A distribution group moves packed cartons between pallets, conveyors and loading bays by hand, and its packers are wearing out their backs. It needs a hand-guided lifting arm on a column, with a carton gripper, that carries the weight while one person steers. Many stations move with the season, so the machine stands free on its own base and travels by fork truck. Others have anchor frames that take the column alone, some at the edge of a gallery.

The group runs the machines itself. Its own fitters repair them with hand tools, and standstill costs more than parts. It wants 300 machines a year at about €12,000 each.

The standard carton is 560 × 430 × 555 mm and 25 kg; the heaviest unit is 80 kg.

| Need | Target or limit |
|---|---|
| Load in the gripper | 80 kg at 2.5 m |
| Working area | 0.6 to 2.5 m from the column's axis, all round |
| Underside of the standard carton | 1.5 m below the floor to 1.0 m above it |
| Lifting speed | 0.55 m/s with 25 kg, 0.45 m/s with 80 kg |
| Gripped length | 480 to 560 mm |
| Grip | 1.5 times the carton's weight at a friction of 0.5; no drop when power fails |
| Arm let go on a level floor | stays there |
| Supply | 230 V, 700 W at most |
| Protection | IP54 |
| Base | at most 1.35 m square and 160 mm high |
| Truck forks | 150 × 50 mm, 600 mm between centres |
| Anchor frame | four M16 on a 300 mm square |
| Overall | at most 2.9 m high and 1,000 kg |
| Tipping | stands with 1.4 times the full hanging load, any direction |
| Wearing parts of the lift | changed on site within an hour |

---

## What hangs on the arm

The rope carries 80 kg, about 15.7 kg of gripper and 3.4 kg of control head: 99.1 × 9.81 = 972 N. At 2.5 m that is 2.4 kN m. The links' own weight brings it to about 2.8 kN m at the swivel, and it can point in any direction.

## Layout: what was weighed

| Choice | Taken | What loses, and why |
|---|---|---|
| Lift | rope from a level two-link arm | A 1.5 m parallelogram must swing 56° each way for 2.5 m of travel, and loses 0.67 m of reach |
| Hoist | at the arm's root | At the tip, about 30 kg adds 740 N m, and the operator pushes it around |
| Swivel and elbow | moved by hand | Two more drives, which the price aim rules out |
| Gripper | clamp closed by the load | Suction needs a pump, but lifting 80 kg already uses the 700 W; without power it lets go |
| Ballast | 45 mm steel deck | On the same 1.2 m square, 509 kg of concrete is 147 mm thick, which leaves no room for forks within 160 mm |

Two links of 1,250 mm give the reach. An elbow range of ±160° folds them to 2 × 1,250 × sin 10° = 434 mm. The swivel turns 375°: a loose ring with a slot lets the stop travel past one full turn.

## Standing free without tipping

The platform is 1,200 mm square and 140 mm high. Its column stands 240 mm from the rear edge, which leaves about 770 mm of clear deck ahead of the foot but costs stability. The platform rights the machine with 605 kg × 9.81 × 0.6 m = 3.6 kN m; the rest of the machine takes off about 0.1. The rope pulls 2.26 m outside the edge, so it tips at about 1,550 N, 1.6 times the load.

The column is 150 × 150 × 5 tube. Stiffness decides: its bending lowers the arm's tip by 6 mm, where a 100 × 5 tube would give over three times as much.

## A swivel whose bending reverses

A hollow 65 mm spindle carries two 32013 taper roller bearings, back to back, at about 23 kN each. Eight M10 screws hold its flange, so no weld carries the arm there. The cone's seat sees 2.8 kN m / 26,400 mm³ = 106 MPa, reversing as the arm slews. A long, slim collar keeps the seat's fillet clear of the stiff flange; its fatigue limit is estimated at 164 MPa. That leaves 1.5, which is usual for the one part that holds the arm over people; a 60 mm spindle would see 2.8 kN m / 20,600 mm³ = 136 MPa and leave 1.2. But 1.5 is only just enough, and rests on the estimated limit, so a fatigue test of the fillet must confirm it before release.

The inner link is 100 × 60 × 4 tube, at about 75 MPa ahead of its rear mounting. It is closed because an outer link swung sideways twists it with 1.2 kN m. The outer link is 60 × 60 × 3 tube, at about 80 MPa beyond its fork.

## An elbow that the rope must not turn

The rope passes between two sheaves on a carrier that follows half the elbow's angle. At 160° the rope runs 24 mm from the pin: 972 N × 0.0243 m = 24 N m. A sprung pad gives 5 kN × 0.35 × 17.5 mm = 31 N m of drag, so the elbow stays put. The reserve is only 7 N m, and the swivel has no drag pad.

## The lift within 700 W

| | Needed | Given |
|---|---|---|
| Drum torque, radius 65 mm | 63 N m | 72 rated, 82 peak |
| Motor torque through 33.3:1 at 91% | 2.1 N m | 2.4 N m |
| Rope speed at 3,000 rpm | 0.55 m/s | 0.61 m/s |
| Brake at the drum | 63 N m | 8 × 20 = 160 N m |
| 3 mm rope | 972 N | 5.7 kN |

A toothed belt, 36 to 60 teeth, drives a 20:1 planetary reducer inside the drum. The brake sits after the belt, so it can hold the load if the belt breaks. But it is open while the lift runs: the controller must drop it as soon as the motor's and drum's encoders disagree, and how far the load falls first is to be tested. With 80 kg the controller caps the input: about 615 W reach the motor, and × 0.88 × 0.91 leave 490 W at the rope, or 0.50 m/s.

## A clamp that cannot let go in the air

The lifting bar turns bell cranks of 94 and 23 mm, which draw two jaws inward. At 85% efficiency the pads hold about twice an 80 kg carton at a friction of 0.5. Setting the carton down lets the bar sink and opens the jaws; a plunger holds them open. Rows of holes set the width.

The operator steers by a sprung grip, whose force bypasses the load cell. The tool turns endlessly below the head, so the head's lead is not wound up.

## Making 300 a year

The price aim favours cut plate and stock tube over castings.

| Pieces | Material | Process and what it asks |
|---|---|---|
| Platform, column | S235, S355 | cut, sawn, welded; flat parts |
| Cheeks, links, fork | S355 | laser, saw, weld; bearing bores finished after welding |
| Spindle, elbow pin | 42CrMo4 | turned, seats ground |
| Drum, shafts, sheaves | C45 | turned; round shapes, keyways cut afterwards |
| Hoist body, slide guide | 6063-T6 | extruded, sawn, machined; constant section |
| Drive and end plates | 6061-T6 | laser, milled |
| Belt cover | ABS | vacuum-formed; 3° draft |
| Supply case | 5052-H32, 6063-T6 | flat laser-cut sheet screwed to extruded heat sinks |
| Jaws, hoods | S355, DC01 | laser, bent |

Motor, reducer, brake, bearings, rope, load cell, 48 V supply and switches are bought.

## Leads through three turning joints

Mains rises through the hollow spindle. One cable runs under the inner link, loops below the elbow and enters the outer tube. A coiled lead then stretches with the lift and takes the head's twist, which saves a slip ring. Two stop channels run in it, so a broken lead also stops the lift.

## Assembly and repair

Platform, column and arm go together first. The hoist is built on its drive plate, hangs on two pilot pins while its screws go in, and comes off whole. A hatch reaches the rope's end and the brake's air gap; the rope keeper at the tip unscrews. The supply case opens at the rear, and the power supply comes out with that wall.

## Check against the brief

| Target | Verdict |
|---|---|
| 80 kg at 2.5 m | met by calculation for the motor, with 1.14 in reserve; the spindle's fillet has an estimated 1.5, to be tested; the links' welds still need a fatigue sum |
| Working area | met: 0.43 to 2.5 m, 375° |
| Carton heights | met: 1.83 m below to 1.17 m above; 1.03 m above without the platform, of which the arm's sag takes about 0.02; the 0.01 to spare is to be measured |
| Speed | 0.61 m/s with 25 kg, met; 0.50 m/s with 80 kg estimated, to be tested |
| Gripped length | met: settings of 440 to 620 mm |
| Grip | 2.0 calculated; real card to be tested. Without power, brake and clamp hold |
| Arm stays put | to be tested; the swivel relies on a level floor |
| 230 V, 700 W | not shown yet: 700 − 615 leaves 85 W for the brake's 25 W, the boards and the supply's losses; the controller's limit must be set by the draw measured at the socket |
| IP54 | to be tested; the hoist body is open at the rope's slot, so the brake inside needs IP54 of its own |
| Base | met: 1.2 m square, 140 mm |
| Forks | met: pockets 200 × 70 mm at 600 mm |
| Anchor frame | met: 18 mm holes on a 300 mm square |
| Height, mass | met: 2.58 m, about 800 kg |
| Tipping | met: 1.6 over the rear edge, the worst side |
| One-hour repair | to be tested |
| €12,000 | not costed; hand-moved joints, cut plate and stock tube serve it |

The head's swivel has no end stop, only the lead's resistance. Unless a test shows that the lead bears 2.5 turns each way, the head needs a slip ring. Travel limits come from the drum's encoder, and a false reading alone would let the motor drive the head into the arm's tip. So a geared cam switch on the drum's shaft, which works without the encoder, opens the stop circuit past either end of travel; that cuts the motor and drops the brake. Its cams are set 20 mm of rope past each end. At the upper end the head is then about 125 mm below the tip's sheave, and the closed coil of the lead takes 108 of them. That leaves less than 20 mm, but at 0.61 m/s the head runs on 18 mm in the 0.03 s before the brake closes, and further while it brakes. So before release the coil must be made shorter, or the upper end set lower where the height allows. How far the head then runs on from full speed, and whether the lead bears it, is to be tested. The lift stays stopped until a fitter has bridged the switch, run the head clear and put the encoder right.

design.py (build123d, millimetres) builds the pieces and their assembly, and ends with product, the parts list, where each made piece names the folder of its shop programs. Its other words: bodies: what moves as one, the first standing still; joins: how the copies of a body hold; joints: a tree, each at 0 in the pose drawn; stops: copies that meet at the end of a range; loops: pins that close a linkage; couples: gears, screws, belts and cables; followers: pushed along until they touch; springs: their two ends; cables: drawn only; order: each copy with the way it comes from, and how far; show: about six seconds of the product at work; along: threaded on before the wire is fixed; pushed: stays until it is moved on; carries: the load of its use; yearly: how many are made in a year; spec: the ratings, loads, sizes and flows of such a product; drives: what moves each axis; tools: tool points with their payload; unit: two parts of one bought reducer or screw. Part 1 of 5:

FILE: design.py
"""Column-mounted electric rope balancer, 80 kg at 2.5 m, on its platform, with a self-closing carton clamp."""

import math
from functools import cache

from build123d import *


SWIVEL_ANGLE, ELBOW_ANGLE, HEAD_ANGLE, TOOL_ANGLE = 205.5, 44, -17, 69
INNER_LINK, OUTER_LINK = 1250, 1250
SWIVEL_RANGE, SWIVEL_MIDDLE = 375, 270  # the middle of the range points over the platform
ELBOW_RANGE, HEAD_RANGE = 160, 900
STROKE, STROKE_UP = 3000, 460
HEAD_LEVEL, CARTON_LEVEL = 1776, 1265  # underside of the head box, top of the carton
PAYLOAD = 80

# ---------------------------------------------------------------- threads (ISO 261) and standard parts
PITCH = {3: 0.5, 4: 0.7, 5: 0.8, 6: 1, 8: 1.25, 10: 1.5, 12: 1.75, 16: 2}
CORE = {3: 2.5, 4: 3.3, 5: 4.2, 6: 5, 8: 6.8, 10: 8.5, 12: 10.2, 16: 14}
CLEAR = {3: 3.4, 4: 4.5, 5: 5.5, 6: 6.6, 8: 9, 10: 11, 12: 13.5, 16: 18}
FINE = 1.5  # pitch of glands and of the threaded sleeves
CAP_HEAD = {3: 5.5, 4: 7, 5: 8.5, 6: 10, 8: 13, 10: 16}
HEX_HEAD = {6: (10, 4), 8: (13, 5.3), 10: (16, 6.4), 12: (18, 7.5), 16: (24, 10)}
BUTTON_HEAD = {4: 7.6, 5: 9.5, 6: 10.5, 8: 14}
SUNK_HEAD = 2.24  # ISO 10642, in diameters
WASHER = {6: (6.4, 12, 1.6), 10: (10.5, 20, 2), 12: (13, 24, 2.5), 16: (17, 30, 3)}
LOCK_NUT = {6: (10, 5.2, 7), 10: (16, 8.4, 11.4)}
GLAND, SOCKET_FLATS = {16: (19, 25, 8.5)}, {12: 15, 16: 19}  # across flats, height, bore
SOCKET, LEAD_PLUG = (12, 5, 14), (15, 36)  # IEC 61076-2-101: thread, shoulder and height; across and long
SWIVEL_BEARING, ELBOW_BEARING = (65, 100, 23, 17.5), (30, 55, 17, 13)  # 32013 and 32006: bore, outside, width, cup
SHEAVE_BEARING, INPUT_BEARING, DRUM_BEARING = (10, 30, 9), (15, 32, 9), (17, 35, 10)  # 6200, 6002 and 6003
THRUST_BEARING, TOOL_BEARING = (10, 24, 9), (12, 26, 9)  # 51100 and 51101
E_CLIP = {6: 0.7, 8: 1}  # DIN 6799: groove and thickness
CLIP_GROOVE, CLIP_T = 8, E_CLIP[8]
LEAD_IN, TIGHT, TAPER_TIGHT = 0.5, 0.01, 0.04  # interference of a ball bearing's ring (k5, N7) and of a taper bearing's (p6, P7)
SLIP = 0.02  # play of a ring that must slide on its seat (g6, G7)
EDGE_BREAK = 0.5  # on the cut edges of plates that are too large to tumble
HUB_SEAT, BOSS_SEAT = SWIVEL_BEARING[1] - TAPER_TIGHT, ELBOW_BEARING[1] - TAPER_TIGHT
END_SEAT, INPUT_SEAT, SHEAVE_SEAT = DRUM_BEARING[1] + SLIP, INPUT_BEARING[1] - TIGHT, SHEAVE_BEARING[1] - TIGHT

# ---------------------------------------------------------------- platform and column
PLATFORM, PLATFORM_H, DECK_T, COLUMN_BACK = 1200, 140, 45, 240
SKIRT_T, POCKET, POCKET_X, RIB_X = 20, (200, 70), 300, (180, 590)  # fork pockets and ribs
SKIRT_H, PLATFORM_Y = PLATFORM_H - DECK_T, COLUMN_BACK - PLATFORM / 2
FOOT, FOOT_T, FOOT_PITCH = 375, 20, 300
COLUMN, COLUMN_WALL, COLUMN_R, COLUMN_H = 150, 5, 10, 1800
FLANGE_D, FLANGE_T, FLANGE_BORE = 235, 25, 30
COLUMN_L = COLUMN_H - FOOT_T - FLANGE_T
INLET_D, INLET_Z = 20, 200  # mains socket in the column's back

# ---------------------------------------------------------------- swivel; heights from the top of the column flange
SPINDLE_FLANGE, SPINDLE_SUNK, SPINDLE_PCD, SPINDLE_SCREWS, SPINDLE_COUNTERBORE = (141, 20), 10, 119, 8, (17, 10.5)
SPINDLE_STEP, SPINDLE_ROOT_FILLET, SPINDLE_BORE, SPINDLE_TOP = (99.6, 23), 6, 25, 189
SPINDLE_SHOULDER, SPINDLE_FILLET = 73, 1.5  # DIN 5418, abutment of a 32013's cone
SPINDLE_FACE = SPINDLE_FLANGE[1] - SPINDLE_SUNK
SEAL, SEAL_Z, SEAL_GROOVE, SEAL_LEAD_IN = (94, 3.5), 17.5, 4.6, 1.5  # O-ring, ISO 3601, squeezed by 15%
LOWER_CUP_Z, UPPER_CUP_Z = 70, 150
SWIVEL_NUT, SWIVEL_NUT_PITCH = (85, 14, 7, 3), 2
HUB_D, HUB_SPIGOT, HUB_BORE, HUB_Z = 118, 107, 90, (11, 195)
RING_D, RING_T, RING_TAB, RING_SLOT_R, STOP_PIN, DOG_R = 197, 10, (116.5, 20), 84.5, (16, 26), 108.5  # lost-motion stop
RING_TRAVEL = (SWIVEL_RANGE - 360) / 2 + math.degrees(math.asin((RING_TAB[1] + CAP_HEAD[10]) / 2 / DOG_R))
CHEEK_T, CHEEK_GAP, CHEEK_REAR, CHEEK_FRONT, CHEEK_NECK, CHEEK_TOP = 8, 120, -58, 370, 213, 620
CHEEK = [(CHEEK_REAR, HUB_Z[0], 3), (165, HUB_Z[0], 100), (CHEEK_FRONT, 135, 60), (CHEEK_FRONT, CHEEK_TOP, 35),
         (CHEEK_NECK, CHEEK_TOP, 10), (CHEEK_NECK, 238, 12), (65, HUB_Z[1], 60), (CHEEK_REAR, HUB_Z[1], 3)]
BRAKE_HOLE, TIE_HOLE = (76, 44), (352, 315)  # for the optional swivel brake; for a cable tie
WEB_FRONT = 124
CAP, CAP_T, CAP_PITCH, CAP_EARTH_AT = 112, 4, 92, (-22, 22)

# ---------------------------------------------------------------- inner link
LINK_W, LINK_H, LINK_WALL, LINK_R, LINK_Z = 60, 100, 4, 8, 500
ROOT_X, ROOT_T, ROOT_R, ROOT_Z, ROOT_BOLT_Z = 232, 20, 2, (425, 580), (443, 521, 562)
CROSS_BAR, CROSS_X = 30, 350
CROSS_Z = [LINK_Z + s * (LINK_H + CROSS_BAR) / 2 for s in (-1, 1)]
BOSS_W, BOSS_H, BOSS_TAIL, BOSS_BORE = 66, 110, 45, 37
ELBOW_SPACER = (ELBOW_BEARING[0] + 0.1, 35, BOSS_H - 2 * ELBOW_BEARING[2])  # between the cones: bore, outside, length
ELBOW_SEAL = (ELBOW_SPACER[1], 47, 7)  # DIN 3760; two keep the bearings' grease off the drag pad
CAGE_SMALL_END, CAGE_LARGE_END = (48, 3), 52  # DIN 5418, room for the cage of a 32006: across and deep behind the cup, across before it
CAGE_DEPTH = ELBOW_BEARING[2] + CAGE_SMALL_END[1]
SEAL_SEAT, SEAL_DEPTH = ELBOW_SEAL[1] - TAPER_TIGHT, CAGE_DEPTH + ELBOW_SEAL[2]
LINK_START, LINK_END = ROOT_X + ROOT_T / 2, INNER_LINK - BOSS_TAIL
BUFFER, BUFFER_STEM, BUFFER_X = (28, 10), 8, INNER_LINK - 188
CLIP_X, CLIP_REACH, CLIP_W = (532, 1064), 11, 12
DRAG_ANGLE, DRAG_THREAD, DRAG_HEAD, DRAG_START, DRAG_BORE, TOMMY = -50, 24, (26, 32), 19.5, 18.2, 6
DRAG_R, DRAG_PAD, DRAG_STACK = ELBOW_SPACER[1] / 2, (18, 13), (9.2, 18, 24.6)  # disc springs: bore, outside, fitted length; 5 kN on the pad, 31 N m of drag at a friction of 0.35

# ---------------------------------------------------------------- outer link; x from the elbow
SHIELD_T, FORK_T, FORK_SIDE_T = 3, 15, 5
SHIELD_PILOT, FORK_SHIM = (CAGE_LARGE_END, 2), (42, 1)  # the fork goes on with this much play, and the shim is picked to fill it
FORK_LOW, FORK_TOP = LINK_Z - BOSS_H / 2 - SHIELD_T - FORK_SHIM[1] - FORK_T, LINK_Z + BOSS_H / 2 + SHIELD_T + FORK_T
FORE, FORE_WALL, FORE_R, FORE_X = 60, 3, 6, (260, 1126)
FORK_NOSE, FORK_CHAMFER, FORK_THROAT, FORK_HEEL, FORK_END = 36, 12, 193, 225, 335
STRIKER_W, STRIKER_ANGLE = 35, 180 - ELBOW_RANGE  # at the end of the range it lies flat on the buffer
STRIKER_X = (LINK_W / 2 + BUFFER[1] + (FORE / 2 + FORK_SIDE_T) * math.cos(math.radians(STRIKER_ANGLE))) / math.sin(math.radians(STRIKER_ANGLE))
PIN_HEAD, PIN_FLAT, PIN_END, PIN_RELIEF = (48, 2.4), (1.5, 9), -8, (-1, 2)
ELBOW_NUT = (45, 7, 5, 2)  # DIN 981, KM 6: outside, height, its slots' width and depth
ROPE, ROPE_Z = 3, 595
SHEAVE_PITCH_D, SHEAVE_D, SHEAVE_W, SHEAVE_Y, SHEAVE_SHOULDER = 60, 65, 16, 33, 26
CIRCLIP = (31.4, 1.2)  # DIN 472 for a 30 bore: groove and thickness
CARRIER_T, CARRIER_L, CARRIER_W, CARRIER_JOURNAL, SHIM = 10, 62, 94, 40, (50, 1)  # the shim is picked for 0.15 of end play
CARRIER_Z, GROOVE_FLARE = FORK_TOP + SHIM[1], 25
POST_D, POST_SPIGOT, SPACER_L = 14, 2, 4.5
DISC_D, DISC_T = 134, 5
DISC_Z = ROPE_Z + SHEAVE_BEARING[2] / 2 + SPACER_L
TIP_TOP, TIP_R, TIP_T, TIP_TAIL = 638, 46, 6, 122
BAND_T, BAND_H, BAND_ANGLE, BAND_NOTCH = 4, 34, 268, (8, 12)
NECK_T, NECK_FRONT = 5, -35
NECK = [(-215, 523, 3), (FORE_X[1] - OUTER_LINK, 523, 3), (FORE_X[1] - OUTER_LINK, 597, 5), (NECK_FRONT, TIP_TOP - BAND_H, 0),
        (NECK_FRONT, TIP_TOP, 0), (-TIP_TAIL, TIP_TOP, 10), (-215, FORK_TOP, 3)]  # x from the rope
TIP_SHEAVE_Z, LUG_W, LUG_T = 592, 32, 6
KEEPER_W, KEEPER_T, KEEPER_X, KEEPER_BAR, KEEPER_SCREW = 16, 10, 3.3, (84, 12), 35
GUARD, GUARD_X, GUARD_SCREW = (20, 44, 6), -85, 14
TUBE_END_T = 5  # closes the outer tube and takes the coiled lead's socket
LUG_Y = SHEAVE_BEARING[2] / 2 + SPACER_L + 0.15
COIL_R, COIL_WIRE, COIL_HUNG = 40, 6, 6
COIL = [(2479, 0), (2419, 0), (2363, -1), (2310, -3), (2261, -7), (2216, -13), (2178, -20), (2140, -26), (2107, -31), (2075, -34), (2044, -33),
        (2017, -29), (1990, -25), (1967, -20), (1947, -13), (1931, -8), (1918, -4), (1907, -1), (1898, 0)]  # each turn's height and sag to the side
LEAD = 7

# ---------------------------------------------------------------- hoist; x forward, y up, z along the drum, away from the belt
BODY, BODY_L, BODY_WALL, BODY_R, BODY_ROOM_R = 175, 216, 11, 10, 22
BODY_GROOVE, BODY_GROOVES, BODY_SCREW, BODY_DOWEL, DOWEL_X = (8, 5), (25, 60), 154, 5, 82
DOWEL_SLOT, DOWEL_ROOM = 6, BODY_DOWEL + 0.04
DRUM_PITCH_D, HOIST_GAP = 130, 20
HOIST_X, HOIST_Z = ROOT_X - ROOT_T / 2 - HOIST_GAP - BODY / 2, ROPE_Z - DRUM_PITCH_D / 2
MOUNT_Y, MOUNT_Z, SPACER_D = (11, -48), 45, 20
PILOT, PILOT_AT = (8, 40), (-8, 20)  # the hoist hangs on two pins while its screws go in
HATCH, HATCH_Z, HATCH_COVER, HATCH_PITCH, BRAKE_WINDOW = (156, 62), -18, (96, 176, 2), (84, 120), (20, -90)  # reaches the rope's stop, its wraps and the brake's air gap
CASE_SCREW, WIRE_HOLE, WIRE_HOLE_AT = (42, 60), 10, (-42, 90)
WIRE_BUSH, SENSOR_BUSH = (WIRE_HOLE + 1.4, 4.1, 15), (CLEAR[5] + 0.6, 2.2, 19)  # rubber, squeezed in their holes: outside, bore, length
ROPE_SLOT, GUIDE, GUIDE_SLOT, GUIDE_SCREW = (58, 10), (86, 24, 6), (52, 5), (70, 36)
PLATE_X, PLATE_Y, PLATE_R, PLATE_T, END_T = (-87, 95), (-289, 93), (40, 14), 15, 12
PLATE_Z = -BODY_L / 2 - PLATE_T
RECESS, CUP_D, CUP_BORE, CUP_PCD, CUP_FLOOR = 3, 140, 112, 126, 10
END_TAB, TAB_SCREW, RATING_PLATE, RATING_PLATE_AT = (80, 38), (22, -113), (70, 46, 0.5), (0, -68)
SEAT_Z = -BODY_L / 2 - RECESS
BRAKE_D, BRAKE_L, BRAKE_PCD, BRAKE_FLANGE, BRAKE_HUB = 103, 49.8, 90, 7, (30, 20)
REDUCER_D, REDUCER_Z, REDUCER_PILOT, REDUCER_PCD, REDUCER_RATIO, OUTPUT_D = 80, (-42, 48), 50, 70, 20, 20
INPUT_D, INPUT_COLLAR, INPUT_END = 14, (19, 4), -16
KEY, KEY_L, KEY_DEPTH, KEY_Z = 5, 18, 3, (-135, -94, -29)  # DIN 6885
BELT_PITCH, BELT_TEETH, BELT_W, MOTOR_TEETH, INPUT_TEETH, MOTOR_DROP = 5, 140, 15, 36, 60, 229.2  # HTD 5M
PULLEY_L, PULLEY_HUB_L, PULLEY_Z = 28, 8, PLATE_Z - 2
MOTOR_D, MOTOR_L, MOTOR_PILOT, MOTOR_PCD, MOTOR_SHAFT, MOTOR_SLIDE = 100, 208, 50, 80, 12, 6
DRUM_LEAD, DRUM_TURNS, GROOVE_DEPTH, GROOVE_ROOT, DRUM_RELIEF = 4, 11, 1.3, 1.75, 6
DRUM_FLANGE, DRUM_BORE, DRUM_SKIRT, DRUM_WEB, DRUM_HUB, DRUM_END, DRUM_PCD = (146, 5), 110, 122, (52, 62), 58, 86, 43
DRUM_HALF, DRUM_SET_Z, WRAPS = DRUM_LEAD * DRUM_TURNS / 2, 74, 9.25
DRUM_KEY = (6, 2.8)  # DIN 6885: width, depth in the hub
STUB_FLANGE, STUB_D, STUB_END = 8, 15, 150
DRUM_FLOAT = 1  # the reducer locates the drum, and the end plate's bearing slides
DRUM_KEEPER, DRUM_KEEPER_SHANK, DRUM_KEEPER_GAP, DRUM_KEEPER_ANGLES = (26, 52), 12, 0.8, (135, 225, 315)
ENCODER_RING, READER, READER_X, READER_PITCH, READER_HOLE = (41, 10), (14, 36, 12), -28.5, 26, (-60, -20)
CAM_SWITCH, CAM_SWITCH_PITCH, CAM_PILLAR_L = (86, 5, 80, 75), 70, 50  # flange and its thickness, housing and its length
CAM_SHAFT, CAM_COUPLING, CAM_SET_Z = (10, 20), (32, 34), -28  # from the flange's face
CAM_SWITCH_Z = BODY_L / 2 + END_T + CAM_PILLAR_L
COVER_WALL, COVER_DRAFT, COVER_EDGE, COVER_GAP, PILLAR_L = 2.9, 3, 8, 0.5, 40
PILLARS = [(sum(PLATE_X) / 2 + s * 72, y) for s in (-1, 1) for y in (-45, -210)]
FERRULE, ROPE_END_R = (8, 10), 66

# ---------------------------------------------------------------- supply case; from the middle of its underside
CASE_X, CASE_H, CASE_T, CASE_Z, SINK_Y = 140, 200, 5, 414, 135
SINK_W, SINK_L, SINK_BASE, SINK_LEG = CASE_X - 2 * CASE_T, CASE_H - 2 * CASE_T, 6, (12, 10)
FIN, FIN_PITCH, FINS = (3, 24), 11, (3, 7)  # behind and ahead of the strip
CASE_Y = 2 * (SINK_Y + SINK_BASE)
STRIP, STRIP_X, STRIP_PITCH = (28, 180, 11), -22, 70
WALL_SCREW_Y, WALL_SCREW_PITCH, LID_SCREW = -4, 66, (59, -3)
GASKET_T, GASKET_GAP, GASKET_SIDE, GASKET_SLEEVE = 3, 2, 18, 8  # foam, squeezed by a third
RESISTOR, RESISTOR_PITCH, RESISTOR_PLUG_H = (40, 20, 110), 96, 10
SUPPLY, SUPPLY_AT, SUPPLY_PITCH = (41, 190, 127), (5, 82), (150, 50)
DRIVE_BOARD, DRIVE_BOARD_PITCH, DRIVE_BOARD_Z, DRIVE_BOARD_GAP, BOARD_T = (160, 110), (148, 98), 88, 10, 1.6
DRIVE_PLUGS = {"supply": (-20, -46), "motor": (23, -46), "resistor": (58, -46), "brake": (-54, -47),
               "head": (-40, 48), "motor encoder": (16, 48), "drum encoder": (48, 48), "resistor switch": (73, 14)}
PLUG_PEG, PLUG_PEG_X, PLUG_PEG_PITCH = 3, 3, 12.3  # the motor's Mega-Fit header stands on two pegs
SWITCH_AT, SWITCH_NECK, ELBOW_GLAND_AT = (22, -40), 22, (42, 108)
BRIDGE_AT, COOLER, COOLER_PITCH, COOLER_PAD = (23, -18), (60, 25, 8), 16, 2.5  # under the H-bridge; the pad is squeezed by a fifth
CASE_GLANDS = [(12, 0), (12, -62), (12, -96), (-25, -110)]  # mains, encoder, motor, cam switch
EARTH_AT, STRAP_AT, TOP_EARTH_AT, FRONT_EARTH_AT = (12, 40), (12, 75), (0, 30), (0, HOIST_Z - CASE_Z + BODY_GROOVES[1])  # bare spots, each with its own screw

# ---------------------------------------------------------------- control head; from the box's underside, x toward the panel
BOX, BOX_WALL, BOX_R, BOX_X, BOX_MITRE = (120, 60), 3, 5, (-72, 51), 14
PANEL_X, PANEL_T, PANEL_SCREW = 41, 2, (48, 23)
CORE_W, CORE_T, STEM_HOLE = 108, 8, 14
HOUSING_D, HOUSING_BLOCK, HOUSING_H, HOUSING_PCD, HOUSING_ROOM = 96, (62, 112), 56, 76, (56, 36)
BUSH = (10, 14, 10)
ANCHOR_HEAD, ANCHOR_TOP = (20, 14), 126
CELL, CELL_FLATS, CELL_THREAD, CELL_PLAY, CELL_SEAT_HOLE = (32, 36), 17, 17, 0.5, 26
CELL_SEAT, CELL_SCREW, CELL_SCREW_HEAD = (13, 24, 7.5), (12, 16, 16), (18, 9)  # DIN 6319; ISO 7379: shoulder, its length, thread
STEM_D, STEM_THREAD, STEM_HEAD, STEM_FLATS, STEM_FILLET = 12, (10, 14), 20, (17, 10), 0.5
STEM_BUSH, HEAD_BUSH = (STEM_D, 14, 10), (STEM_HEAD, TOOL_BEARING[1], 15)
CELL_Z = BOX[1] - BOX_WALL - CORE_T - CELL_PLAY - CELL[1]
HEAD_SOCKET_AT, PLUG_AT, PLUG_D = (-58, -35), (-12, 30), 14
STOP_AT, STOP_NECK, BUTTON_AT, BUTTON_NECK, LAMPS_AT, LAMP_NECK = (-33, 30), 22, (7, 21), 12, [(7, 35), (7, 44)], 5
HEAD_BOARD, HEAD_BOARD_PITCH, HEAD_BOARD_X, HEAD_BOARD_GAP = (42, 100), (22, 92), -48, 5
HEAD_PLUGS = {"lead": (-16, -27), "stop": (16, -34), "grip": (16, -20), "cell": (16, 0), "panel": (16, 27)}
TRIM_RING, COLLAR, COLLAR_SPIGOT, COLLAR_PCD = (66, 8), (70, 28), 32, 54
COLLAR_LOW = -TRIM_RING[1] - COLLAR[1]
SENSOR, SENSOR_R, SENSOR_ANGLE, SENSOR_SET_Z = (5, 22), 24, -60, -22
TUBE_D, TUBE_BORE, TUBE_THREAD, TUBE_FOOT = 20, 13, 14, (34, 4)
GRIP_D, GRIP_Z, GRIP_FLARE, GRIP_TRAVEL, GRIP_POCKET = 35, (-146, -28), 50, 3, 27
GRIP_SPRING, MAGNET_T = (1.8, 26, 19, 28), 3
COUPLING, COUPLING_NECK, COUPLING_TOP, COUPLING_ROOF, COUPLING_GROOVE, SPANNER_HOLE = (45, 35), (38, 8), -156, 14, (16, 3, 1.5), (5, 4, 27)
COUPLING_STUD, COUPLING_TIP, CLEVIS_SET_Z = (36, 14), (33, 24), -20
CLEVIS_TOP, TOOL_BEARING_Z = COUPLING_TOP - COUPLING[1] - COUPLING_NECK[1], COUPLING_TOP - COUPLING_ROOF - TOOL_BEARING[2]
STEM_LOW = CLEVIS_TOP - COUPLING_TIP[1] - STEM_FLATS[1]
CLEVIS_ROOM = CLEVIS_TOP - STEM_LOW + 0.5
CLEVIS_BODY, CLEVIS_FORK, CLEVIS_FLATS, CLEVIS_SLOT, CLEVIS_BOLT = (54, 46), (40, 40), 30, 35, 17
CLEVIS_PLAY = 0.15

# ---------------------------------------------------------------- carton clamp; from the top of the carton, x along the beam
CARTON = (560, 430, 555)
JAW_W, JAW_T, JAW_R, JAW_DROP, JAW_HEEL, PAD = 204, 6, 10, 165, 190, (3, 196, 150, 5)
JAW_SLOT, JAW_SLOTS = (6, 22), (45, 59, 73, 87)
JAW_TUBE, JAW_TUBE_Y = (78, 50, 20, 2), 72
JAW_STRIP, JAW_SCREW = (75, 30, 8), 45
SLIDE, SLIDE_R, SLIDE_Z, SLIDE_X, SLIDE_PLAY = 30, 1, 31, (13.5, 285), 0.3
JAW_BOLTS, SETTING_PITCH, SETTINGS = (200, 245), 15, range(-7, 3)  # the holes set each jaw from 60 inward to 30 outward
JAW_PATH = [(JAW_HEEL, SLIDE_Z - SLIDE / 2 - JAW_T / 2), (CARTON[0] / 2 + PAD[0] + JAW_T / 2, SLIDE_Z - SLIDE / 2 - JAW_T / 2), (CARTON[0] / 2 + PAD[0] + JAW_T / 2, -JAW_DROP)]
CLAMP_GAP, SIDE_T = 52, 4
RAIL_L, RAIL_Z, RAIL_FLOOR, RAIL_SCREW = 230, (6, 90), 9, (65, 79)
ROLLER, ROLLER_X, ROLLER_PIN_L, ROLLER_PLAY, SLIDE_WEB, ROLLER_RUN = (10, 19, 11.8), (36, 104), 50, 0.1, 6.2, 20  # RNA 22/6
ROLLER_PIN_SEAT = ROLLER[0] - 0.04  # reamed under size, for a press fit in aluminium
CRANK_AT, CRANK_ARMS, CRANK_ANGLE, CRANK_T, CRANK_PIN, CRANK_AXLE, AXLE_SPIGOT = (104, 97), (94, 23), -8, 5, 8, 12, 10  # bell cranks, 4.1 to 1
CRANK_EYE, CRANK_BOSS = 9.5, 13
BAR_PIN_Z = CRANK_AT[1] + CRANK_ARMS[0] * math.sin(math.radians(CRANK_ANGLE))
BLOCK_X, BLOCK_Z = CRANK_AT[0] - CRANK_ARMS[1] * math.sin(math.radians(CRANK_ANGLE)), CRANK_AT[1] - CRANK_ARMS[1] * math.cos(math.radians(CRANK_ANGLE))
BLOCK, BLOCK_PLAY, LUG_PRONGS, SLIDE_LUG_FOOT = (14, 12, 9.8), 0.25, (12, 6.5), 15  # the inner prong carries the grip
BAR, BAR_TRAVEL, BAR_CLOSE, BAR_PLAY, BAR_STOP = (50, 10), 24, 50, 0.2, 6
JAW_OPEN, JAW_CLOSE = (travel * CRANK_ARMS[1] / CRANK_ARMS[0] for travel in (BAR_TRAVEL, BAR_CLOSE))  # 5.9 and 12.2 for each jaw
POCKET_XS = [x + (JAW_CLOSE - JAW_OPEN) / 2 for x in ROLLER_X]
BAR_SLOT, BAR_SLOT_X = (17, CRANK_PIN + 0.4), 13.8
CRANK_FACE = BAR[1] / 2 + BAR_PLAY + CRANK_T
BAR_BOLT_Z = HEAD_LEVEL + CLEVIS_TOP - CLEVIS_BODY[1] - CLEVIS_FORK[1] + CLEVIS_BOLT - CARTON_LEVEL
HOOD_T, HOOD_START, HOOD_SCREW = 1.5, 28, (37, 13)
TOWER = [(50, 178), (58, 147), (88, 147), (130, 115), (130, 67)]  # half of the housing's outline, from its top
HOOD_PATH = [(HOOD_START, 177.25), (49.4, 177.25), (57.4, 146.25), (87.7, 146.25), (129.25, 114.6), (129.25, TOWER[-1][1])]
BAR_GUIDE_L, BAR_GUIDE_Z = 90, (round(BAR_PIN_Z + BAR_CLOSE + CRANK_EYE, 1), TOWER[0][1] - HOOD_T)
GUIDE_BOLT, TIE_BOLT, PLUNGER_Z = (35, 163), (72, 134), 158
INDEX_PLUNGER_D, INDEX_PLUNGER_PITCH, INDEX_PLUNGER_THREAD, INDEX_PLUNGER_PIN, INDEX_PLUNGER_TRAVEL = 12, 1.5, 20, 6, 6
INDEX_PLUNGER_AF, INDEX_PLUNGER_HEX, INDEX_PLUNGER_KNOB, INDEX_PLUNGER_KNOBH = 14, 7, 25, 24

# ---------------------------------------------------------------- frames
UP, DOWN = (0, 0, 1), (0, 0, -1)
ARM = Pos(0, 0, PLATFORM_H + COLUMN_H) * Rot(0, 0, SWIVEL_ANGLE)
FOREARM = ARM * Pos(INNER_LINK, 0, 0) * Rot(0, 0, ELBOW_ANGLE)
CARRIER = FOREARM * Rot(0, 0, -ELBOW_ANGLE / 2)
TIP = FOREARM * Pos(OUTER_LINK, 0, 0)
HOIST = ARM * Pos(HOIST_X, 0, HOIST_Z) * Rot(90, 0, 0)
CASE = ARM * Pos(HOIST_X - BODY / 2 - CASE_X / 2, 0, CASE_Z)
PLUMB = Pos(TIP.position.X, TIP.position.Y, 0)
HEAD = PLUMB * Pos(0, 0, HEAD_LEVEL) * Rot(0, 0, HEAD_ANGLE)
TOOL = PLUMB * Pos(0, 0, CARTON_LEVEL) * Rot(0, 0, TOOL_ANGLE)
LOW = (Align.CENTER, Align.CENTER, Align.MIN)
HIGH = (Align.CENTER, Align.CENTER, Align.MAX)


def facing(point, way):
    """A place on a face whose outward normal is way: holes and screws run against it."""
    return Location(Plane(origin=point, z_dir=way))


def grid(dx, dy, x=0, y=0):
    return [(x + i * dx / 2, y + j * dy / 2) for i in (-1, 1) for j in (-1, 1)]


def polar(r, angle):
    return r * math.cos(math.radians(angle)), r * math.sin(math.radians(angle))


def bolt_circle(d, count, start=45):
    return [polar(d / 2, start + 360 * k / count) for k in range(count)]


def on(points, z, way=UP):
    return [facing((x, y, z), way) for x, y in points]


def outline(corners, plane=Plane.XY):
    """A polygon; a third number rounds that corner."""
    with BuildSketch() as shape:
        Polygon(*[c[:2] for c in corners], align=None)
        for c in corners:
            if len(c) > 2 and c[2]:
                fillet(shape.vertices().sort_by_distance((*c[:2], 0))[0], c[2])
    face = shape.sketch.face()
    return plane * (face if face.normal_at().Z > 0 else -face)


def section(corners, rounds=()):
    """Half the section of a turned piece, as (radius, z); a third number chamfers that corner. rounds: (radius, z, fillet)."""
    points = []
    for before, corner, after in zip([corners[-1], *corners], corners, [*corners[1:], corners[0]]):
        here = Vector(*corner[:2])
        points += [here + (Vector(*p[:2]) - here).normalized() * corner[2] for p in (before, after)] if len(corner) > 2 else [here]
    return outline([next((c for c in rounds if (p - Vector(*c[:2])).length < 1e-6), (p.X, p.Y)) for p in points], Plane.XZ)


def lever(eyes):
    """The outline round circles (x, y, radius), which are listed anticlockwise."""
    sides = [math.degrees(math.atan2(b[1] - a[1], b[0] - a[0]) - math.acos((a[2] - b[2]) / math.dist(a[:2], b[:2]))) for a, b in zip(eyes, [*eyes[1:], eyes[0]])]
    with BuildSketch() as shape:
        with BuildLine():
            arcs = [CenterArc(eye[:2], eye[2], start, (end - start) % 360) for eye, start, end in zip(eyes, [sides[-1], *sides], sides)]
            for arc, following in zip(arcs, [*arcs[1:], arcs[0]]):
                Line(arc @ 1, following @ 0)
        make_face()
    return shape.sketch


def folded(path, thickness, radius):
    """The section of a bent sheet, in the XZ plane, from its middle line."""
    with BuildSketch(Plane.XZ) as shape:
        with BuildLine():
            FilletPolyline(*path, radius=radius + thickness / 2)
        trace(line_width=thickness)
    return shape.sketch


def box_section(w, h, wall, r, plane=Plane.XY):
    with BuildSketch(plane) as shape:
        RectangleRounded(w, h, r)
        RectangleRounded(w - 2 * wall, h - 2 * wall, r - wall, mode=Mode.SUBTRACT)
    return shape.sketch


@cache
def bore(d, depth):
    with BuildPart() as hole:
        Cylinder(d / 2, depth, align=HIGH)
    return hole.part


@cache
def tapped(d, depth):
    """A blind thread, with the tap drill three pitches deeper."""
    with BuildPart() as hole:
        Cylinder(d / 2, depth, align=HIGH)
        Cylinder(CORE[d] / 2, depth + 3 * PITCH[d], align=HIGH)
    return hole.part


@cache
def sunk(d, depth):
    """The hole for a countersunk screw."""
    with BuildPart() as hole:
        Cylinder(CLEAR[d] / 2, depth, align=HIGH)
        Cone(0, SUNK_HEAD * d / 2, SUNK_HEAD * d / 2, align=HIGH)
    return hole.part


def holes(places, tool):
    """Cuts one hole at each place into the part being built."""
    with Locations(*places):
        add(tool, mode=Mode.SUBTRACT)


def cut_edges(plate):
    """The edges round both faces of a plate that lies flat."""
    faces = plate.faces().sort_by(Axis.Z)
    return [edge for face in (faces[0], faces[-1]) for edge in face.outer_wire().edges()]


# ---------------------------------------------------------------- hole patterns that two pieces share
FOOT_HOLES = grid(FOOT_PITCH, FOOT_PITCH)
CAP_HOLES = grid(CAP_PITCH, CAP_PITCH)
SPINDLE_HOLES = bolt_circle(SPINDLE_PCD, SPINDLE_SCREWS, 180 / SPINDLE_SCREWS)
ROOT_HOLES = [(ROOT_X, z) for z in ROOT_BOLT_Z]
CROSS_HOLES = [(CROSS_X, z) for z in CROSS_Z]
KEEPER_HOLES = [(KEEPER_X + KEEPER_T / 2, s * KEEPER_SCREW) for s in (-1, 1)]
GUARD_HOLES = [(GUARD_X, s * GUARD_SCREW) for s in (-1, 1)]
SHEAVE_HOLES = [(0, s * SHEAVE_Y) for s in (-1, 1)]
BODY_HOLES, BODY_DOWELS = grid(BODY_SCREW, BODY_SCREW), [(s * DOWEL_X, 0) for s in (-1, 1)]
MOUNT_HOLES = [(y, s * MOUNT_Z) for y in MOUNT_Y for s in (-1, 1)]
PILOT_HOLES, HATCH_HOLES = [(PILOT_AT[0], s * PILOT_AT[1]) for s in (-1, 1)], grid(*HATCH_PITCH, 0, HATCH_Z)
DRUM_KEEPER_HOLES = [polar((DRUM_PITCH_D + ROPE + DRUM_KEEPER[0]) / 2 + DRUM_KEEPER_GAP, angle) for angle in DRUM_KEEPER_ANGLES]
GEAR_CARRIER_HOLES, BRAKE_HOLES, REDUCER_HOLES = bolt_circle(CUP_PCD, 4), bolt_circle(BRAKE_PCD, 3, 0), bolt_circle(REDUCER_PCD, 4)
MOTOR_HOLES, DRUM_HOLES = bolt_circle(MOTOR_PCD, 4, 0), bolt_circle(DRUM_PCD, 4)
TAB_HOLES = [(s * TAB_SCREW[0], TAB_SCREW[1]) for s in (-1, 1)]
READER_HOLES = [(READER_X, s * READER_PITCH / 2) for s in (-1, 1)]
CAM_SWITCH_HOLES = grid(CAM_SWITCH_PITCH, CAM_SWITCH_PITCH)
CASE_HOLES = grid(2 * CASE_SCREW[1], 2 * CASE_SCREW[0], 0, HOIST_Z - CASE_Z)  # across and up, as all on the case's walls
CASE_WIRE_HOLES = [(s * WIRE_HOLE_AT[1], HOIST_Z - CASE_Z + WIRE_HOLE_AT[0]) for s in (-1, 1)]
WALL_HOLES = [(s * (SINK_Y + WALL_SCREW_Y), CASE_H / 2 + k * WALL_SCREW_PITCH) for s in (-1, 1) for k in (-1, 0, 1)]
LID_HOLES = grid(2 * LID_SCREW[0], 2 * (SINK_Y + LID_SCREW[1]))
SUPPLY_HOLES, DRIVE_BOARD_HOLES = grid(*SUPPLY_PITCH, *SUPPLY_AT), grid(*DRIVE_BOARD_PITCH, 0, DRIVE_BOARD_Z)
COOLER_HOLES = [(s * COOLER_PITCH / 2, 0) for s in (-1, 1)]
HOUSING_HOLES, COLLAR_HOLES, SENSOR_AT = bolt_circle(HOUSING_PCD, 4), bolt_circle(COLLAR_PCD, 3, 0), polar(SENSOR_R, SENSOR_ANGLE)
PANEL_HOLES = grid(2 * PANEL_SCREW[0], 2 * PANEL_SCREW[1], 0, BOX[1] / 2)
HEAD_BOARD_HOLES = grid(*HEAD_BOARD_PITCH, HEAD_BOARD_X)
RAIL_HOLES = [(k * RAIL_SCREW[0], RAIL_SCREW[1]) for k in (-1, 1)]
GUIDE_BOLTS, TIE_BOLTS, AXLE_HOLES = ([(s * x, z) for s in (-1, 1)] for x, z in (GUIDE_BOLT, TIE_BOLT, CRANK_AT))


# ================================================================ platform and column
def make_deck():
    with BuildPart() as deck:
        with BuildSketch():
            with Locations((0, PLATFORM_Y)):
                RectangleRounded(PLATFORM, PLATFORM, 5)
        extrude(amount=DECK_T)
        chamfer(cut_edges(deck), EDGE_BREAK)
        holes(on(FOOT_HOLES, DECK_T), tapped(16, 31))
    return deck.part


def make_skirt():
    with BuildPart() as skirt:
        with BuildSketch():
            Rectangle(PLATFORM, SKIRT_H, align=(Align.CENTER, Align.MIN))
            with Locations((-POCKET_X, 0), (POCKET_X, 0)):
                RectangleRounded(POCKET[0], 2 * POCKET[1], 10, mode=Mode.SUBTRACT)
        extrude(amount=SKIRT_T / 2, both=True)
        chamfer(cut_edges(skirt), EDGE_BREAK)
    return skirt.part


def make_platform_rib():
    with BuildPart() as rib:
        Box(SKIRT_T, PLATFORM - 2 * SKIRT_T, SKIRT_H, align=LOW)
    return rib.part


def make_foot():
    with BuildPart() as foot:
        with BuildSketch():
            RectangleRounded(FOOT, FOOT, 6)
        extrude(amount=FOOT_T)
        chamfer(cut_edges(foot), EDGE_BREAK)
        holes(on(FOOT_HOLES, FOOT_T), bore(CLEAR[16], FOOT_T))  # four M16 on a 300 square
    return foot.part


def make_column():
    with BuildPart() as column:
        extrude(box_section(COLUMN, COLUMN, COLUMN_WALL, COLUMN_R), COLUMN_L)
        holes([facing((0, COLUMN / 2, INLET_Z), (0, 1, 0))], bore(INLET_D, COLUMN_WALL))
    return column.part


def column_flange_blank():
    hole, seat, rim = FLANGE_BORE / 2, SPINDLE_FLANGE[0] / 2, FLANGE_D / 2
    with BuildPart() as flange:
        revolve(section([(hole, -FLANGE_T), (rim, -FLANGE_T, EDGE_BREAK), (rim, 0, EDGE_BREAK), (seat, 0, LEAD_IN), (seat, -SPINDLE_SUNK), (hole, -SPINDLE_SUNK)]), Axis.Z)
    return flange.part


def make_column_flange():
    with BuildPart() as flange:
        add(column_flange_blank())
        holes(on(SPINDLE_HOLES, 0), bore(10, FLANGE_T))
        holes(on([polar(RING_SLOT_R, SWIVEL_MIDDLE)], 0), bore(STOP_PIN[0], STOP_PIN[1] - RING_T + 1))
    return flange.part


def spindle_blank():
    """The lower cone is warmed and shrunk on at the bench; the upper one is a light fit, which the nut can move."""
    waist, seat, tight = (SWIVEL_BEARING[0] - SLIP) / 2, (SWIVEL_BEARING[0] + TIGHT) / 2, (SWIVEL_BEARING[0] + TAPER_TIGHT) / 2
    hole, rim, shoulder, thread = SPINDLE_BORE / 2, SPINDLE_FLANGE[0] / 2 - 0.08, LOWER_CUP_Z - SWIVEL_BEARING[2], UPPER_CUP_Z + SWIVEL_BEARING[2] - 2
    step, groove, (low, high) = SPINDLE_STEP[0] / 2, SEAL[0] / 2, (SEAL_Z + s * SEAL_GROOVE / 2 for s in (-1, 1))
    with BuildPart() as spindle:
        revolve(section([(hole, -SPINDLE_SUNK), (rim, -SPINDLE_SUNK, 1), (rim, SPINDLE_FACE, LEAD_IN), (step, SPINDLE_FACE), (step, low), (groove, low), (groove, high), (step, high),
                         (step, SPINDLE_STEP[1], 1), (SPINDLE_SHOULDER / 2, SPINDLE_STEP[1]), (SPINDLE_SHOULDER / 2, shoulder, LEAD_IN), (tight, shoulder), (tight, LOWER_CUP_Z), (waist, LOWER_CUP_Z + 3),
                         (waist, UPPER_CUP_Z - 3), (seat, UPPER_CUP_Z), (seat, thread - 4), (waist - 1.5, thread - 4), (waist - 1.5, thread), (waist, thread), (waist, SPINDLE_TOP, 1.5), (hole, SPINDLE_TOP)],
                        rounds=[(SPINDLE_SHOULDER / 2, SPINDLE_STEP[1], SPINDLE_ROOT_FILLET), (tight, shoulder, SPINDLE_FILLET)]), Axis.Z)
    return spindle.part


def make_spindle():
    """The bending reverses as the arm slews; a long, slim collar keeps the cone's shoulder clear of the stiff flange."""
    with BuildPart() as spindle:
        add(spindle_blank())
        holes(on(SPINDLE_HOLES, SPINDLE_FACE), bore(CLEAR[10], SPINDLE_FLANGE[1]))
        holes(on(SPINDLE_HOLES, SPINDLE_FACE), bore(*SPINDLE_COUNTERBORE))
    return spindle.part


def make_stop_ring():
    """A screw head under the bracket pushes the tab until the slot ends on its pin: more than one turn in all."""
    with BuildPart() as ring:
        with BuildSketch():
            Circle(RING_D / 2)
            with Locations((RING_TAB[0] / 2, 0)):
                RectangleRounded(*RING_TAB, 3)
            Circle(SPINDLE_FLANGE[0] / 2 + 0.15, mode=Mode.SUBTRACT)
            swing = RING_TRAVEL - math.degrees(0.1 / RING_SLOT_R)
            SlotArc(CenterArc((0, 0), RING_SLOT_R, 180 - swing, 2 * swing), STOP_PIN[0] + 0.3, mode=Mode.SUBTRACT)
        extrude(amount=RING_T)
    return ring.part


# ================================================================ bracket
def make_hub():
    seat, (low, top) = HUB_SEAT / 2, HUB_Z
    with BuildPart() as hub:
        revolve(section([(seat, low, SEAL_LEAD_IN), (HUB_SPIGOT / 2, low, LEAD_IN), (HUB_SPIGOT / 2, low + CHEEK_T), (HUB_D / 2, low + CHEEK_T), (HUB_D / 2, top - CHEEK_T),
                         (HUB_SPIGOT / 2, top - CHEEK_T), (HUB_SPIGOT / 2, top, LEAD_IN), (seat, top, LEAD_IN), (seat, UPPER_CUP_Z), (HUB_BORE / 2, UPPER_CUP_Z),
                         (HUB_BORE / 2, LOWER_CUP_Z), (seat, LOWER_CUP_Z)]), Axis.Z)
    return hub.part


def make_hub_web():
    with BuildPart() as web:
        with BuildSketch():
            with Locations((CHEEK_REAR - 2, 0)):
                Rectangle(WEB_FRONT - CHEEK_REAR, CHEEK_GAP, align=(Align.MIN, Align.CENTER))
            Circle(HUB_SPIGOT / 2 + 0.2, mode=Mode.SUBTRACT)
        extrude(amount=CHEEK_T)
        holes(on(CAP_HOLES, CHEEK_T), bore(5, CHEEK_T))
        holes(on([(DOG_R, 0)], CHEEK_T), bore(10, CHEEK_T))
    return web.part


def make_cheek():
    with BuildPart() as cheek:
        extrude(outline(CHEEK), CHEEK_T)
        chamfer(cut_edges(cheek), EDGE_BREAK)
        holes(on(ROOT_HOLES, CHEEK_T), bore(CLEAR[10], CHEEK_T))
        holes(on(CROSS_HOLES, CHEEK_T), bore(CLEAR[12], CHEEK_T))
        holes(on([BRAKE_HOLE], CHEEK_T), bore(8, CHEEK_T))
        holes(on([TIE_HOLE], CHEEK_T), bore(10, CHEEK_T))
    return cheek.part


def make_hub_cap():
    with BuildPart() as cap:
        with BuildSketch():
            RectangleRounded(CAP, CAP, 10)
        extrude(amount=CAP_T)
        holes(on(CAP_HOLES, CAP_T), bore(CLEAR[5], CAP_T))
        holes([Pos(0, 0, CAP_T)], bore(16, CAP_T))
        holes(on([CAP_EARTH_AT], CAP_T), bore(4, CAP_T))
    return cap.part


# ================================================================ inner link
def make_root_plate():
    """Its round edges lead it in between the cheeks, which spring; the faces that meet stay bare. The bolts' play is there to level the arm."""
    with BuildPart() as plate:
        with BuildSketch(Plane.XY.offset(ROOT_Z[0])):
            RectangleRounded(ROOT_T, CHEEK_GAP, ROOT_R)
        extrude(amount=ROOT_Z[1] - ROOT_Z[0])
        holes([facing((0, s * CHEEK_GAP / 2, z), (0, s, 0)) for s in (-1, 1) for z in ROOT_BOLT_Z], tapped(10, 18))
        for points, d, depth in ((MOUNT_HOLES, CLEAR[8], ROOT_T), (PILOT_HOLES, PILOT[0] + 0.4, 12)):
            holes([facing((-ROOT_T / 2, across, HOIST_Z + up), (-1, 0, 0)) for up, across in points], bore(d, depth))
    return plate.part


def make_inner_tube():
    with BuildPart() as tube:
        extrude(box_section(LINK_W, LINK_H, LINK_WALL, LINK_R, Plane.YZ.offset(LINK_START)), LINK_END - LINK_START)
        holes([facing((BUFFER_X, s * LINK_W / 2, 0), (0, s, 0)) for s in (-1, 1)], bore(BUFFER_STEM, LINK_WALL))
        holes(on([(x, -CLIP_REACH) for x in CLIP_X], -LINK_H / 2, DOWN), bore(4, LINK_WALL))
    return tube.part


def make_cross_bar():
    with BuildPart() as bar:
        Box(CROSS_BAR, CHEEK_GAP, CROSS_BAR)
        holes([facing((0, s * CHEEK_GAP / 2, 0), (0, s, 0)) for s in (-1, 1)], tapped(12, 23))
    return bar.part


def make_elbow_boss():
    seat, cage, end = BOSS_SEAT / 2, CAGE_SMALL_END[0] / 2, BOSS_H / 2
    half = [(0, -end), (seat + LEAD_IN, -end), (seat, LEAD_IN - end), (seat, ELBOW_BEARING[2] - end), (cage, ELBOW_BEARING[2] - end), (cage, CAGE_DEPTH - end),
            (SEAL_SEAT / 2, CAGE_DEPTH - end), (SEAL_SEAT / 2, SEAL_DEPTH - end), (BOSS_BORE / 2, SEAL_DEPTH - end)]
    with BuildPart() as boss:
        with BuildSketch():
            Circle(BOSS_W / 2)
            Rectangle(BOSS_TAIL, BOSS_W, align=(Align.MAX, Align.CENTER))
        extrude(amount=end, both=True)
        revolve(section([*half, *[(r, -z) for r, z in half[::-1]]]), Axis.Z, mode=Mode.SUBTRACT)
        holes([facing((*polar(BOSS_W / 2, DRAG_ANGLE), 0), (*polar(1, DRAG_ANGLE), 0))], bore(DRAG_THREAD, BOSS_W / 2))
    return boss.part


def make_elbow_spacer():
    """Matched to its pair of bearings for a light preload. The pin's nut clamps it between the cones with 20 kN, which holds 78 N m against the drag."""
    hole, r, end = (size / 2 for size in ELBOW_SPACER)
    with BuildPart() as spacer:
        revolve(section([(hole, -end, 0.3), (r, -end, LEAD_IN), (r, end, LEAD_IN), (hole, end, 0.3)]), Axis.Z)
    return spacer.part

def make_drag_screw():
    """Presses a sprung pad on the elbow's spacer, so that the outer link stays where it is left; z from the pin's axis."""
    head, floor = BOSS_W / 2 + 3, DRAG_R + DRAG_PAD[1] + DRAG_STACK[2]
    with BuildPart() as screw:
        revolve(section([(DRAG_BORE / 2, DRAG_START), (DRAG_THREAD / 2, DRAG_START, 1), (DRAG_THREAD / 2, head - 3), (DRAG_THREAD / 2 - 1.1, head - 3), (DRAG_THREAD / 2 - 1.1, head),
                         (DRAG_HEAD[0] / 2, head, 1), (DRAG_HEAD[0] / 2, head + DRAG_HEAD[1], 1.5), (0, head + DRAG_HEAD[1]), (0, floor), (DRAG_BORE / 2, floor)]), Axis.Z)
        holes([facing((DRAG_HEAD[0] / 2, 0, head + DRAG_HEAD[1] - TOMMY - 2), (1, 0, 0))], bore(TOMMY, DRAG_HEAD[0]))  # for a tommy bar
    return screw.part


def drag_pad_blank():
    """z from the pin's axis."""
    r = DRAG_PAD[0] / 2
    tips = math.sqrt(DRAG_R ** 2 - r ** 2) + 1
    with BuildPart() as pad:
        revolve(section([(0, tips), (r, tips), (r, DRAG_R + DRAG_PAD[1], LEAD_IN), (0, DRAG_R + DRAG_PAD[1])]), Axis.Z)
    return pad.part


def make_drag_pad():
    """Hollowed to the spacer, so that it bears all over from new."""
    with BuildPart() as pad:
        add(drag_pad_blank())
        Cylinder(DRAG_R, 2 * DRAG_PAD[0], rotation=(90, 0, 0), mode=Mode.SUBTRACT)
    return pad.part


def sleeve(inside, outside, length):
    with BuildPart() as ring:
        Cylinder(outside / 2, length, align=LOW)
        Cylinder(inside / 2, length, align=LOW, mode=Mode.SUBTRACT)
    return ring.part


# ================================================================ outer link
def fork_plate(end):
    with BuildPart() as plate:
        with BuildSketch() as shape:
            with Locations((-FORK_NOSE, 0)):
                Rectangle(FORK_NOSE + end, FORE, align=(Align.MIN, Align.CENTER))
            chamfer(shape.vertices().group_by(Axis.X)[0], FORK_CHAMFER)
        extrude(amount=FORK_T)
        holes([Pos(0, 0, FORK_T)], bore(ELBOW_BEARING[0], FORK_T))
        chamfer(plate.edges().filter_by(GeomType.CIRCLE).sort_by(Axis.Z)[-1], LEAD_IN)
    return plate.part


def make_fork_top():
    return fork_plate(FORE_X[0])


def make_fork_bottom():
    with BuildPart() as plate:
        add(fork_plate(FORK_HEEL))
        holes([facing((-FORK_NOSE, 0, FORK_T / 2), (-1, 0, 0))], bore(8, FORK_NOSE))  # a set screw keeps the pin from turning
        holes([facing((FORK_HEEL, CLIP_REACH, FORK_T / 2), (1, 0, 0))], tapped(4, 8))
    return plate.part


def make_fork_side():
    notch, low, top = STRIKER_X + FORK_SIDE_T * math.sin(math.radians(STRIKER_ANGLE)), FORK_LOW + FORK_T, FORK_TOP - FORK_T
    with BuildPart() as side:
        extrude(outline([(FORK_THROAT, FORK_LOW, 2), (FORK_HEEL, FORK_LOW, 5), (FORK_END, FORK_TOP - FORE, 5), (FORK_END, FORK_TOP, 2), (FORK_THROAT, FORK_TOP, 2),
                         (FORK_THROAT, top), (notch, top), (notch, low), (FORK_THROAT, low)]), FORK_SIDE_T)
    return side.part


def make_fork_striker():
    with BuildPart() as striker:
        Box(STRIKER_W, FORK_SIDE_T, FORK_TOP - FORK_LOW - 2 * FORK_T, align=(Align.MAX, Align.CENTER, Align.MIN))
    return striker.part


def make_outer_tube():
    with BuildPart() as tube:
        extrude(box_section(FORE, FORE, FORE_WALL, FORE_R, Plane.YZ.offset(FORE_X[0])), FORE_X[1] - FORE_X[0] - TUBE_END_T)
    return tube.part


def make_tube_end():
    with BuildPart() as end:
        with BuildSketch():
            RectangleRounded(FORE, FORE, FORE_R)
        extrude(amount=TUBE_END_T)
        holes([Pos(0, 0, TUBE_END_T)], bore(16, TUBE_END_T))
    return end.part


def make_neck_plate():
    with BuildPart() as neck:
        extrude(outline(NECK), NECK_T)
    return neck.part


def make_tip_plate():
    with BuildPart() as plate:
        with BuildSketch():
            Circle(TIP_R)
            Rectangle(TIP_TAIL, FORE, align=(Align.MAX, Align.CENTER))
        extrude(amount=TIP_T)
        holes(on(KEEPER_HOLES + GUARD_HOLES, TIP_T), bore(CLEAR[5], TIP_T))
    return plate.part


def make_tip_band():
    with BuildPart() as band:
        with BuildSketch(Plane.XZ.rotated((0, 0, -BAND_ANGLE / 2))):
            with Locations((TIP_R, 0)):
                Rectangle(BAND_T, BAND_H, align=Align.MIN)
        revolve(axis=Axis.Z, revolution_arc=BAND_ANGLE)
        with BuildSketch(Plane.YZ):
            SlotOverall(2 * BAND_NOTCH[1], BAND_NOTCH[0], rotation=90)  # the lead's first turn can be tied here
        extrude(amount=2 * TIP_R, mode=Mode.SUBTRACT)
    return band.part


def make_tip_lug():
    with BuildPart() as lug:
        with BuildSketch():
            Circle(LUG_W / 2)
            Rectangle(LUG_W, TIP_TOP - TIP_T - TIP_SHEAVE_Z, align=(Align.CENTER, Align.MIN))
        extrude(amount=LUG_T)
        holes([Pos(0, 0, LUG_T)], bore(SHEAVE_BEARING[0], LUG_T))
    return lug.part


def make_rope_keeper():
    """Stands before the tip sheave, so that a slack rope can't leave its groove; it comes off for a new rope."""
    (length, height), stem, low = KEEPER_BAR, KEEPER_W / 2, TIP_SHEAVE_Z - TIP_TOP + TIP_T
    half = [(stem, low, 3), (stem, -height, 3), (length / 2, -height, 2), (length / 2, 0, 2)]
    with BuildPart() as keeper:
        extrude(outline(half + [(-x, y, r) for x, y, r in half[::-1]]), KEEPER_T)
        holes([facing((y, 0, KEEPER_T / 2), (0, 1, 0)) for _, y in KEEPER_HOLES], bore(5, height))
    return keeper.part


def make_rope_guard():
    """Lies over the rope where it runs onto the tip sheave, so that it can't whip up out of the groove."""
    with BuildPart() as guard:
        with Locations((GUARD_X, 0)):
            Box(*GUARD, align=HIGH)
        holes(on(GUARD_HOLES, 0), bore(5, GUARD[2]))
    return guard.part


def headed_pin(d, grip, groove):
    """Its E-clip sits 0.3 past the grip."""
    r, near, far = d / 2 - 0.01, -grip - 0.3, -grip - 0.35 - E_CLIP[groove]
    with BuildPart() as pin:
        revolve(section([(0, 3), (r + 2.5, 3, LEAD_IN), (r + 2.5, 0), (r, 0), (r, near), (groove / 2, near), (groove / 2, far), (r, far), (r, near - 4, LEAD_IN), (0, near - 4)]), Axis.Z)
    return pin.part


def make_tip_pin():
    return headed_pin(SHEAVE_BEARING[0], 2 * (LUG_Y + LUG_T), CLIP_GROOVE)


def elbow_pin_blank():
    """Ground to g6, it slides through fork, cones and spacer by hand. The load keeps its direction on the cones, so only the cups need a tight seat."""
    r, journal, shoulder = (ELBOW_BEARING[0] - SLIP) / 2, CARRIER_JOURNAL / 2 - 0.03, FORK_TOP - FORK_LOW
    head, core, (low, high) = CARRIER_Z + CARRIER_T + 0.15 - FORK_LOW, ELBOW_BEARING[0] / 2 - 1.1, PIN_RELIEF
    with BuildPart() as pin:
        revolve(section([(0, PIN_END), (r, PIN_END, 1), (r, low), (core, low), (core, high), (r, high), (r, shoulder), (journal, shoulder, 0.3), (journal, head), (PIN_HEAD[0] / 2, head),
                         (PIN_HEAD[0] / 2, head + PIN_HEAD[1], LEAD_IN), (0, head + PIN_HEAD[1])]), Axis.Z)
    return pin.part


def make_elbow_pin():
    """Its ring nut clamps fork, shields, cones and spacer as one stack; the sheave carrier turns under its head."""
    with BuildPart() as pin:
        add(elbow_pin_blank())
        with Locations((PIN_FLAT[0] - ELBOW_BEARING[0] / 2, 0, FORK_T / 2)):
            Box(PIN_FLAT[0], ELBOW_BEARING[0], PIN_FLAT[1], align=(Align.MAX, Align.CENTER, Align.CENTER), mode=Mode.SUBTRACT)
    return pin.part


def make_bearing_shield():
    """Bears on the cone alone, and covers the boss with a narrow gap; its lip in the boss's bore centres it until the pin is in."""
    hole, lip, rim, (inside, deep) = ELBOW_BEARING[0] / 2 + 0.1, ELBOW_BEARING[1] / 2 - 0.2, FORE / 2, SHIELD_PILOT
    with BuildPart() as shield:
        revolve(section([(hole, 0, LEAD_IN), (inside / 2, 0), (inside / 2, -deep), (lip, -deep, LEAD_IN), (lip, 0.6), (rim, 0.6), (rim, SHIELD_T), (hole, SHIELD_T)]), Axis.Z)
    return shield.part


def make_sheave_carrier():
    """The rope pulls it onto the bisector of the links, which leaves 24 N m at most to turn the elbow, less than its drag."""
    x, y = CARRIER_L / 2, CARRIER_W / 2
    with BuildPart() as carrier:
        extrude(outline([(-12, -y, 8), (12, -y, 8), (x, 0, 30), (12, y, 8), (-12, y, 8), (-x, 0, 30)]), CARRIER_T)
        holes([Pos(0, 0, CARRIER_T)], bore(CARRIER_JOURNAL, CARRIER_T))
        holes(on(SHEAVE_HOLES, CARRIER_T), bore(6, CARRIER_T))
        holes(on(SHEAVE_HOLES, CARRIER_T), bore(SHEAVE_BEARING[0], POST_SPIGOT + 0.5))
    return carrier.part


def make_sheave_post():
    r, hole = SHEAVE_BEARING[0] / 2, 3.2
    seat, top = ROPE_Z - SHEAVE_BEARING[2] / 2 - CARRIER_Z - CARRIER_T, DISC_Z - CARRIER_Z - CARRIER_T - 0.3
    with BuildPart() as post:
        revolve(section([(hole, -POST_SPIGOT), (r - 0.03, -POST_SPIGOT, 0.3), (r - 0.03, 0), (POST_D / 2, 0), (POST_D / 2, seat), (r, seat), (r, top, 0.3), (hole, top)]), Axis.Z)
    return post.part


def make_sheave():
    half, seat, ring = SHEAVE_W / 2, SHEAVE_SEAT / 2, SHEAVE_BEARING[2] / 2
    groove = 0.55 * ROPE
    centre = Vector((SHEAVE_PITCH_D - ROPE) / 2 + groove, 0)
    flanks = [centre + polar(groove, s * (90 + GROOVE_FLARE)) for s in (-1, 1)]
    with BuildPart() as sheave:
        revolve(section([(SHEAVE_SHOULDER / 2, -half), (SHEAVE_D / 2, -half, 1), (SHEAVE_D / 2, half, 1), (seat, half, LEAD_IN), (seat, ring + CIRCLIP[1] + 0.1),
                         (CIRCLIP[0] / 2, ring + CIRCLIP[1] + 0.1), (CIRCLIP[0] / 2, ring), (seat, ring), (seat, -ring), (SHEAVE_SHOULDER / 2, -ring)]), Axis.Z)
        with BuildSketch(Plane.XZ):
            with BuildLine():
                ThreePointArc(flanks[0], centre - (groove, 0), flanks[1])
                Polyline(flanks[1], flanks[1] + polar(2 * ROPE, GROOVE_FLARE), flanks[0] + polar(2 * ROPE, -GROOVE_FLARE), flanks[0])
            make_face()
        revolve(axis=Axis.Z, mode=Mode.SUBTRACT)
    return sheave.part


def make_sheave_spacer():
    return sleeve(SHEAVE_BEARING[0] + 0.2, POST_D, SPACER_L)


def make_sheave_cover():
    with BuildPart() as cover:
        Cylinder(DISC_D / 2, DISC_T, align=LOW)
        holes(on(SHEAVE_HOLES, DISC_T), sunk(6, DISC_T))
    return cover.part
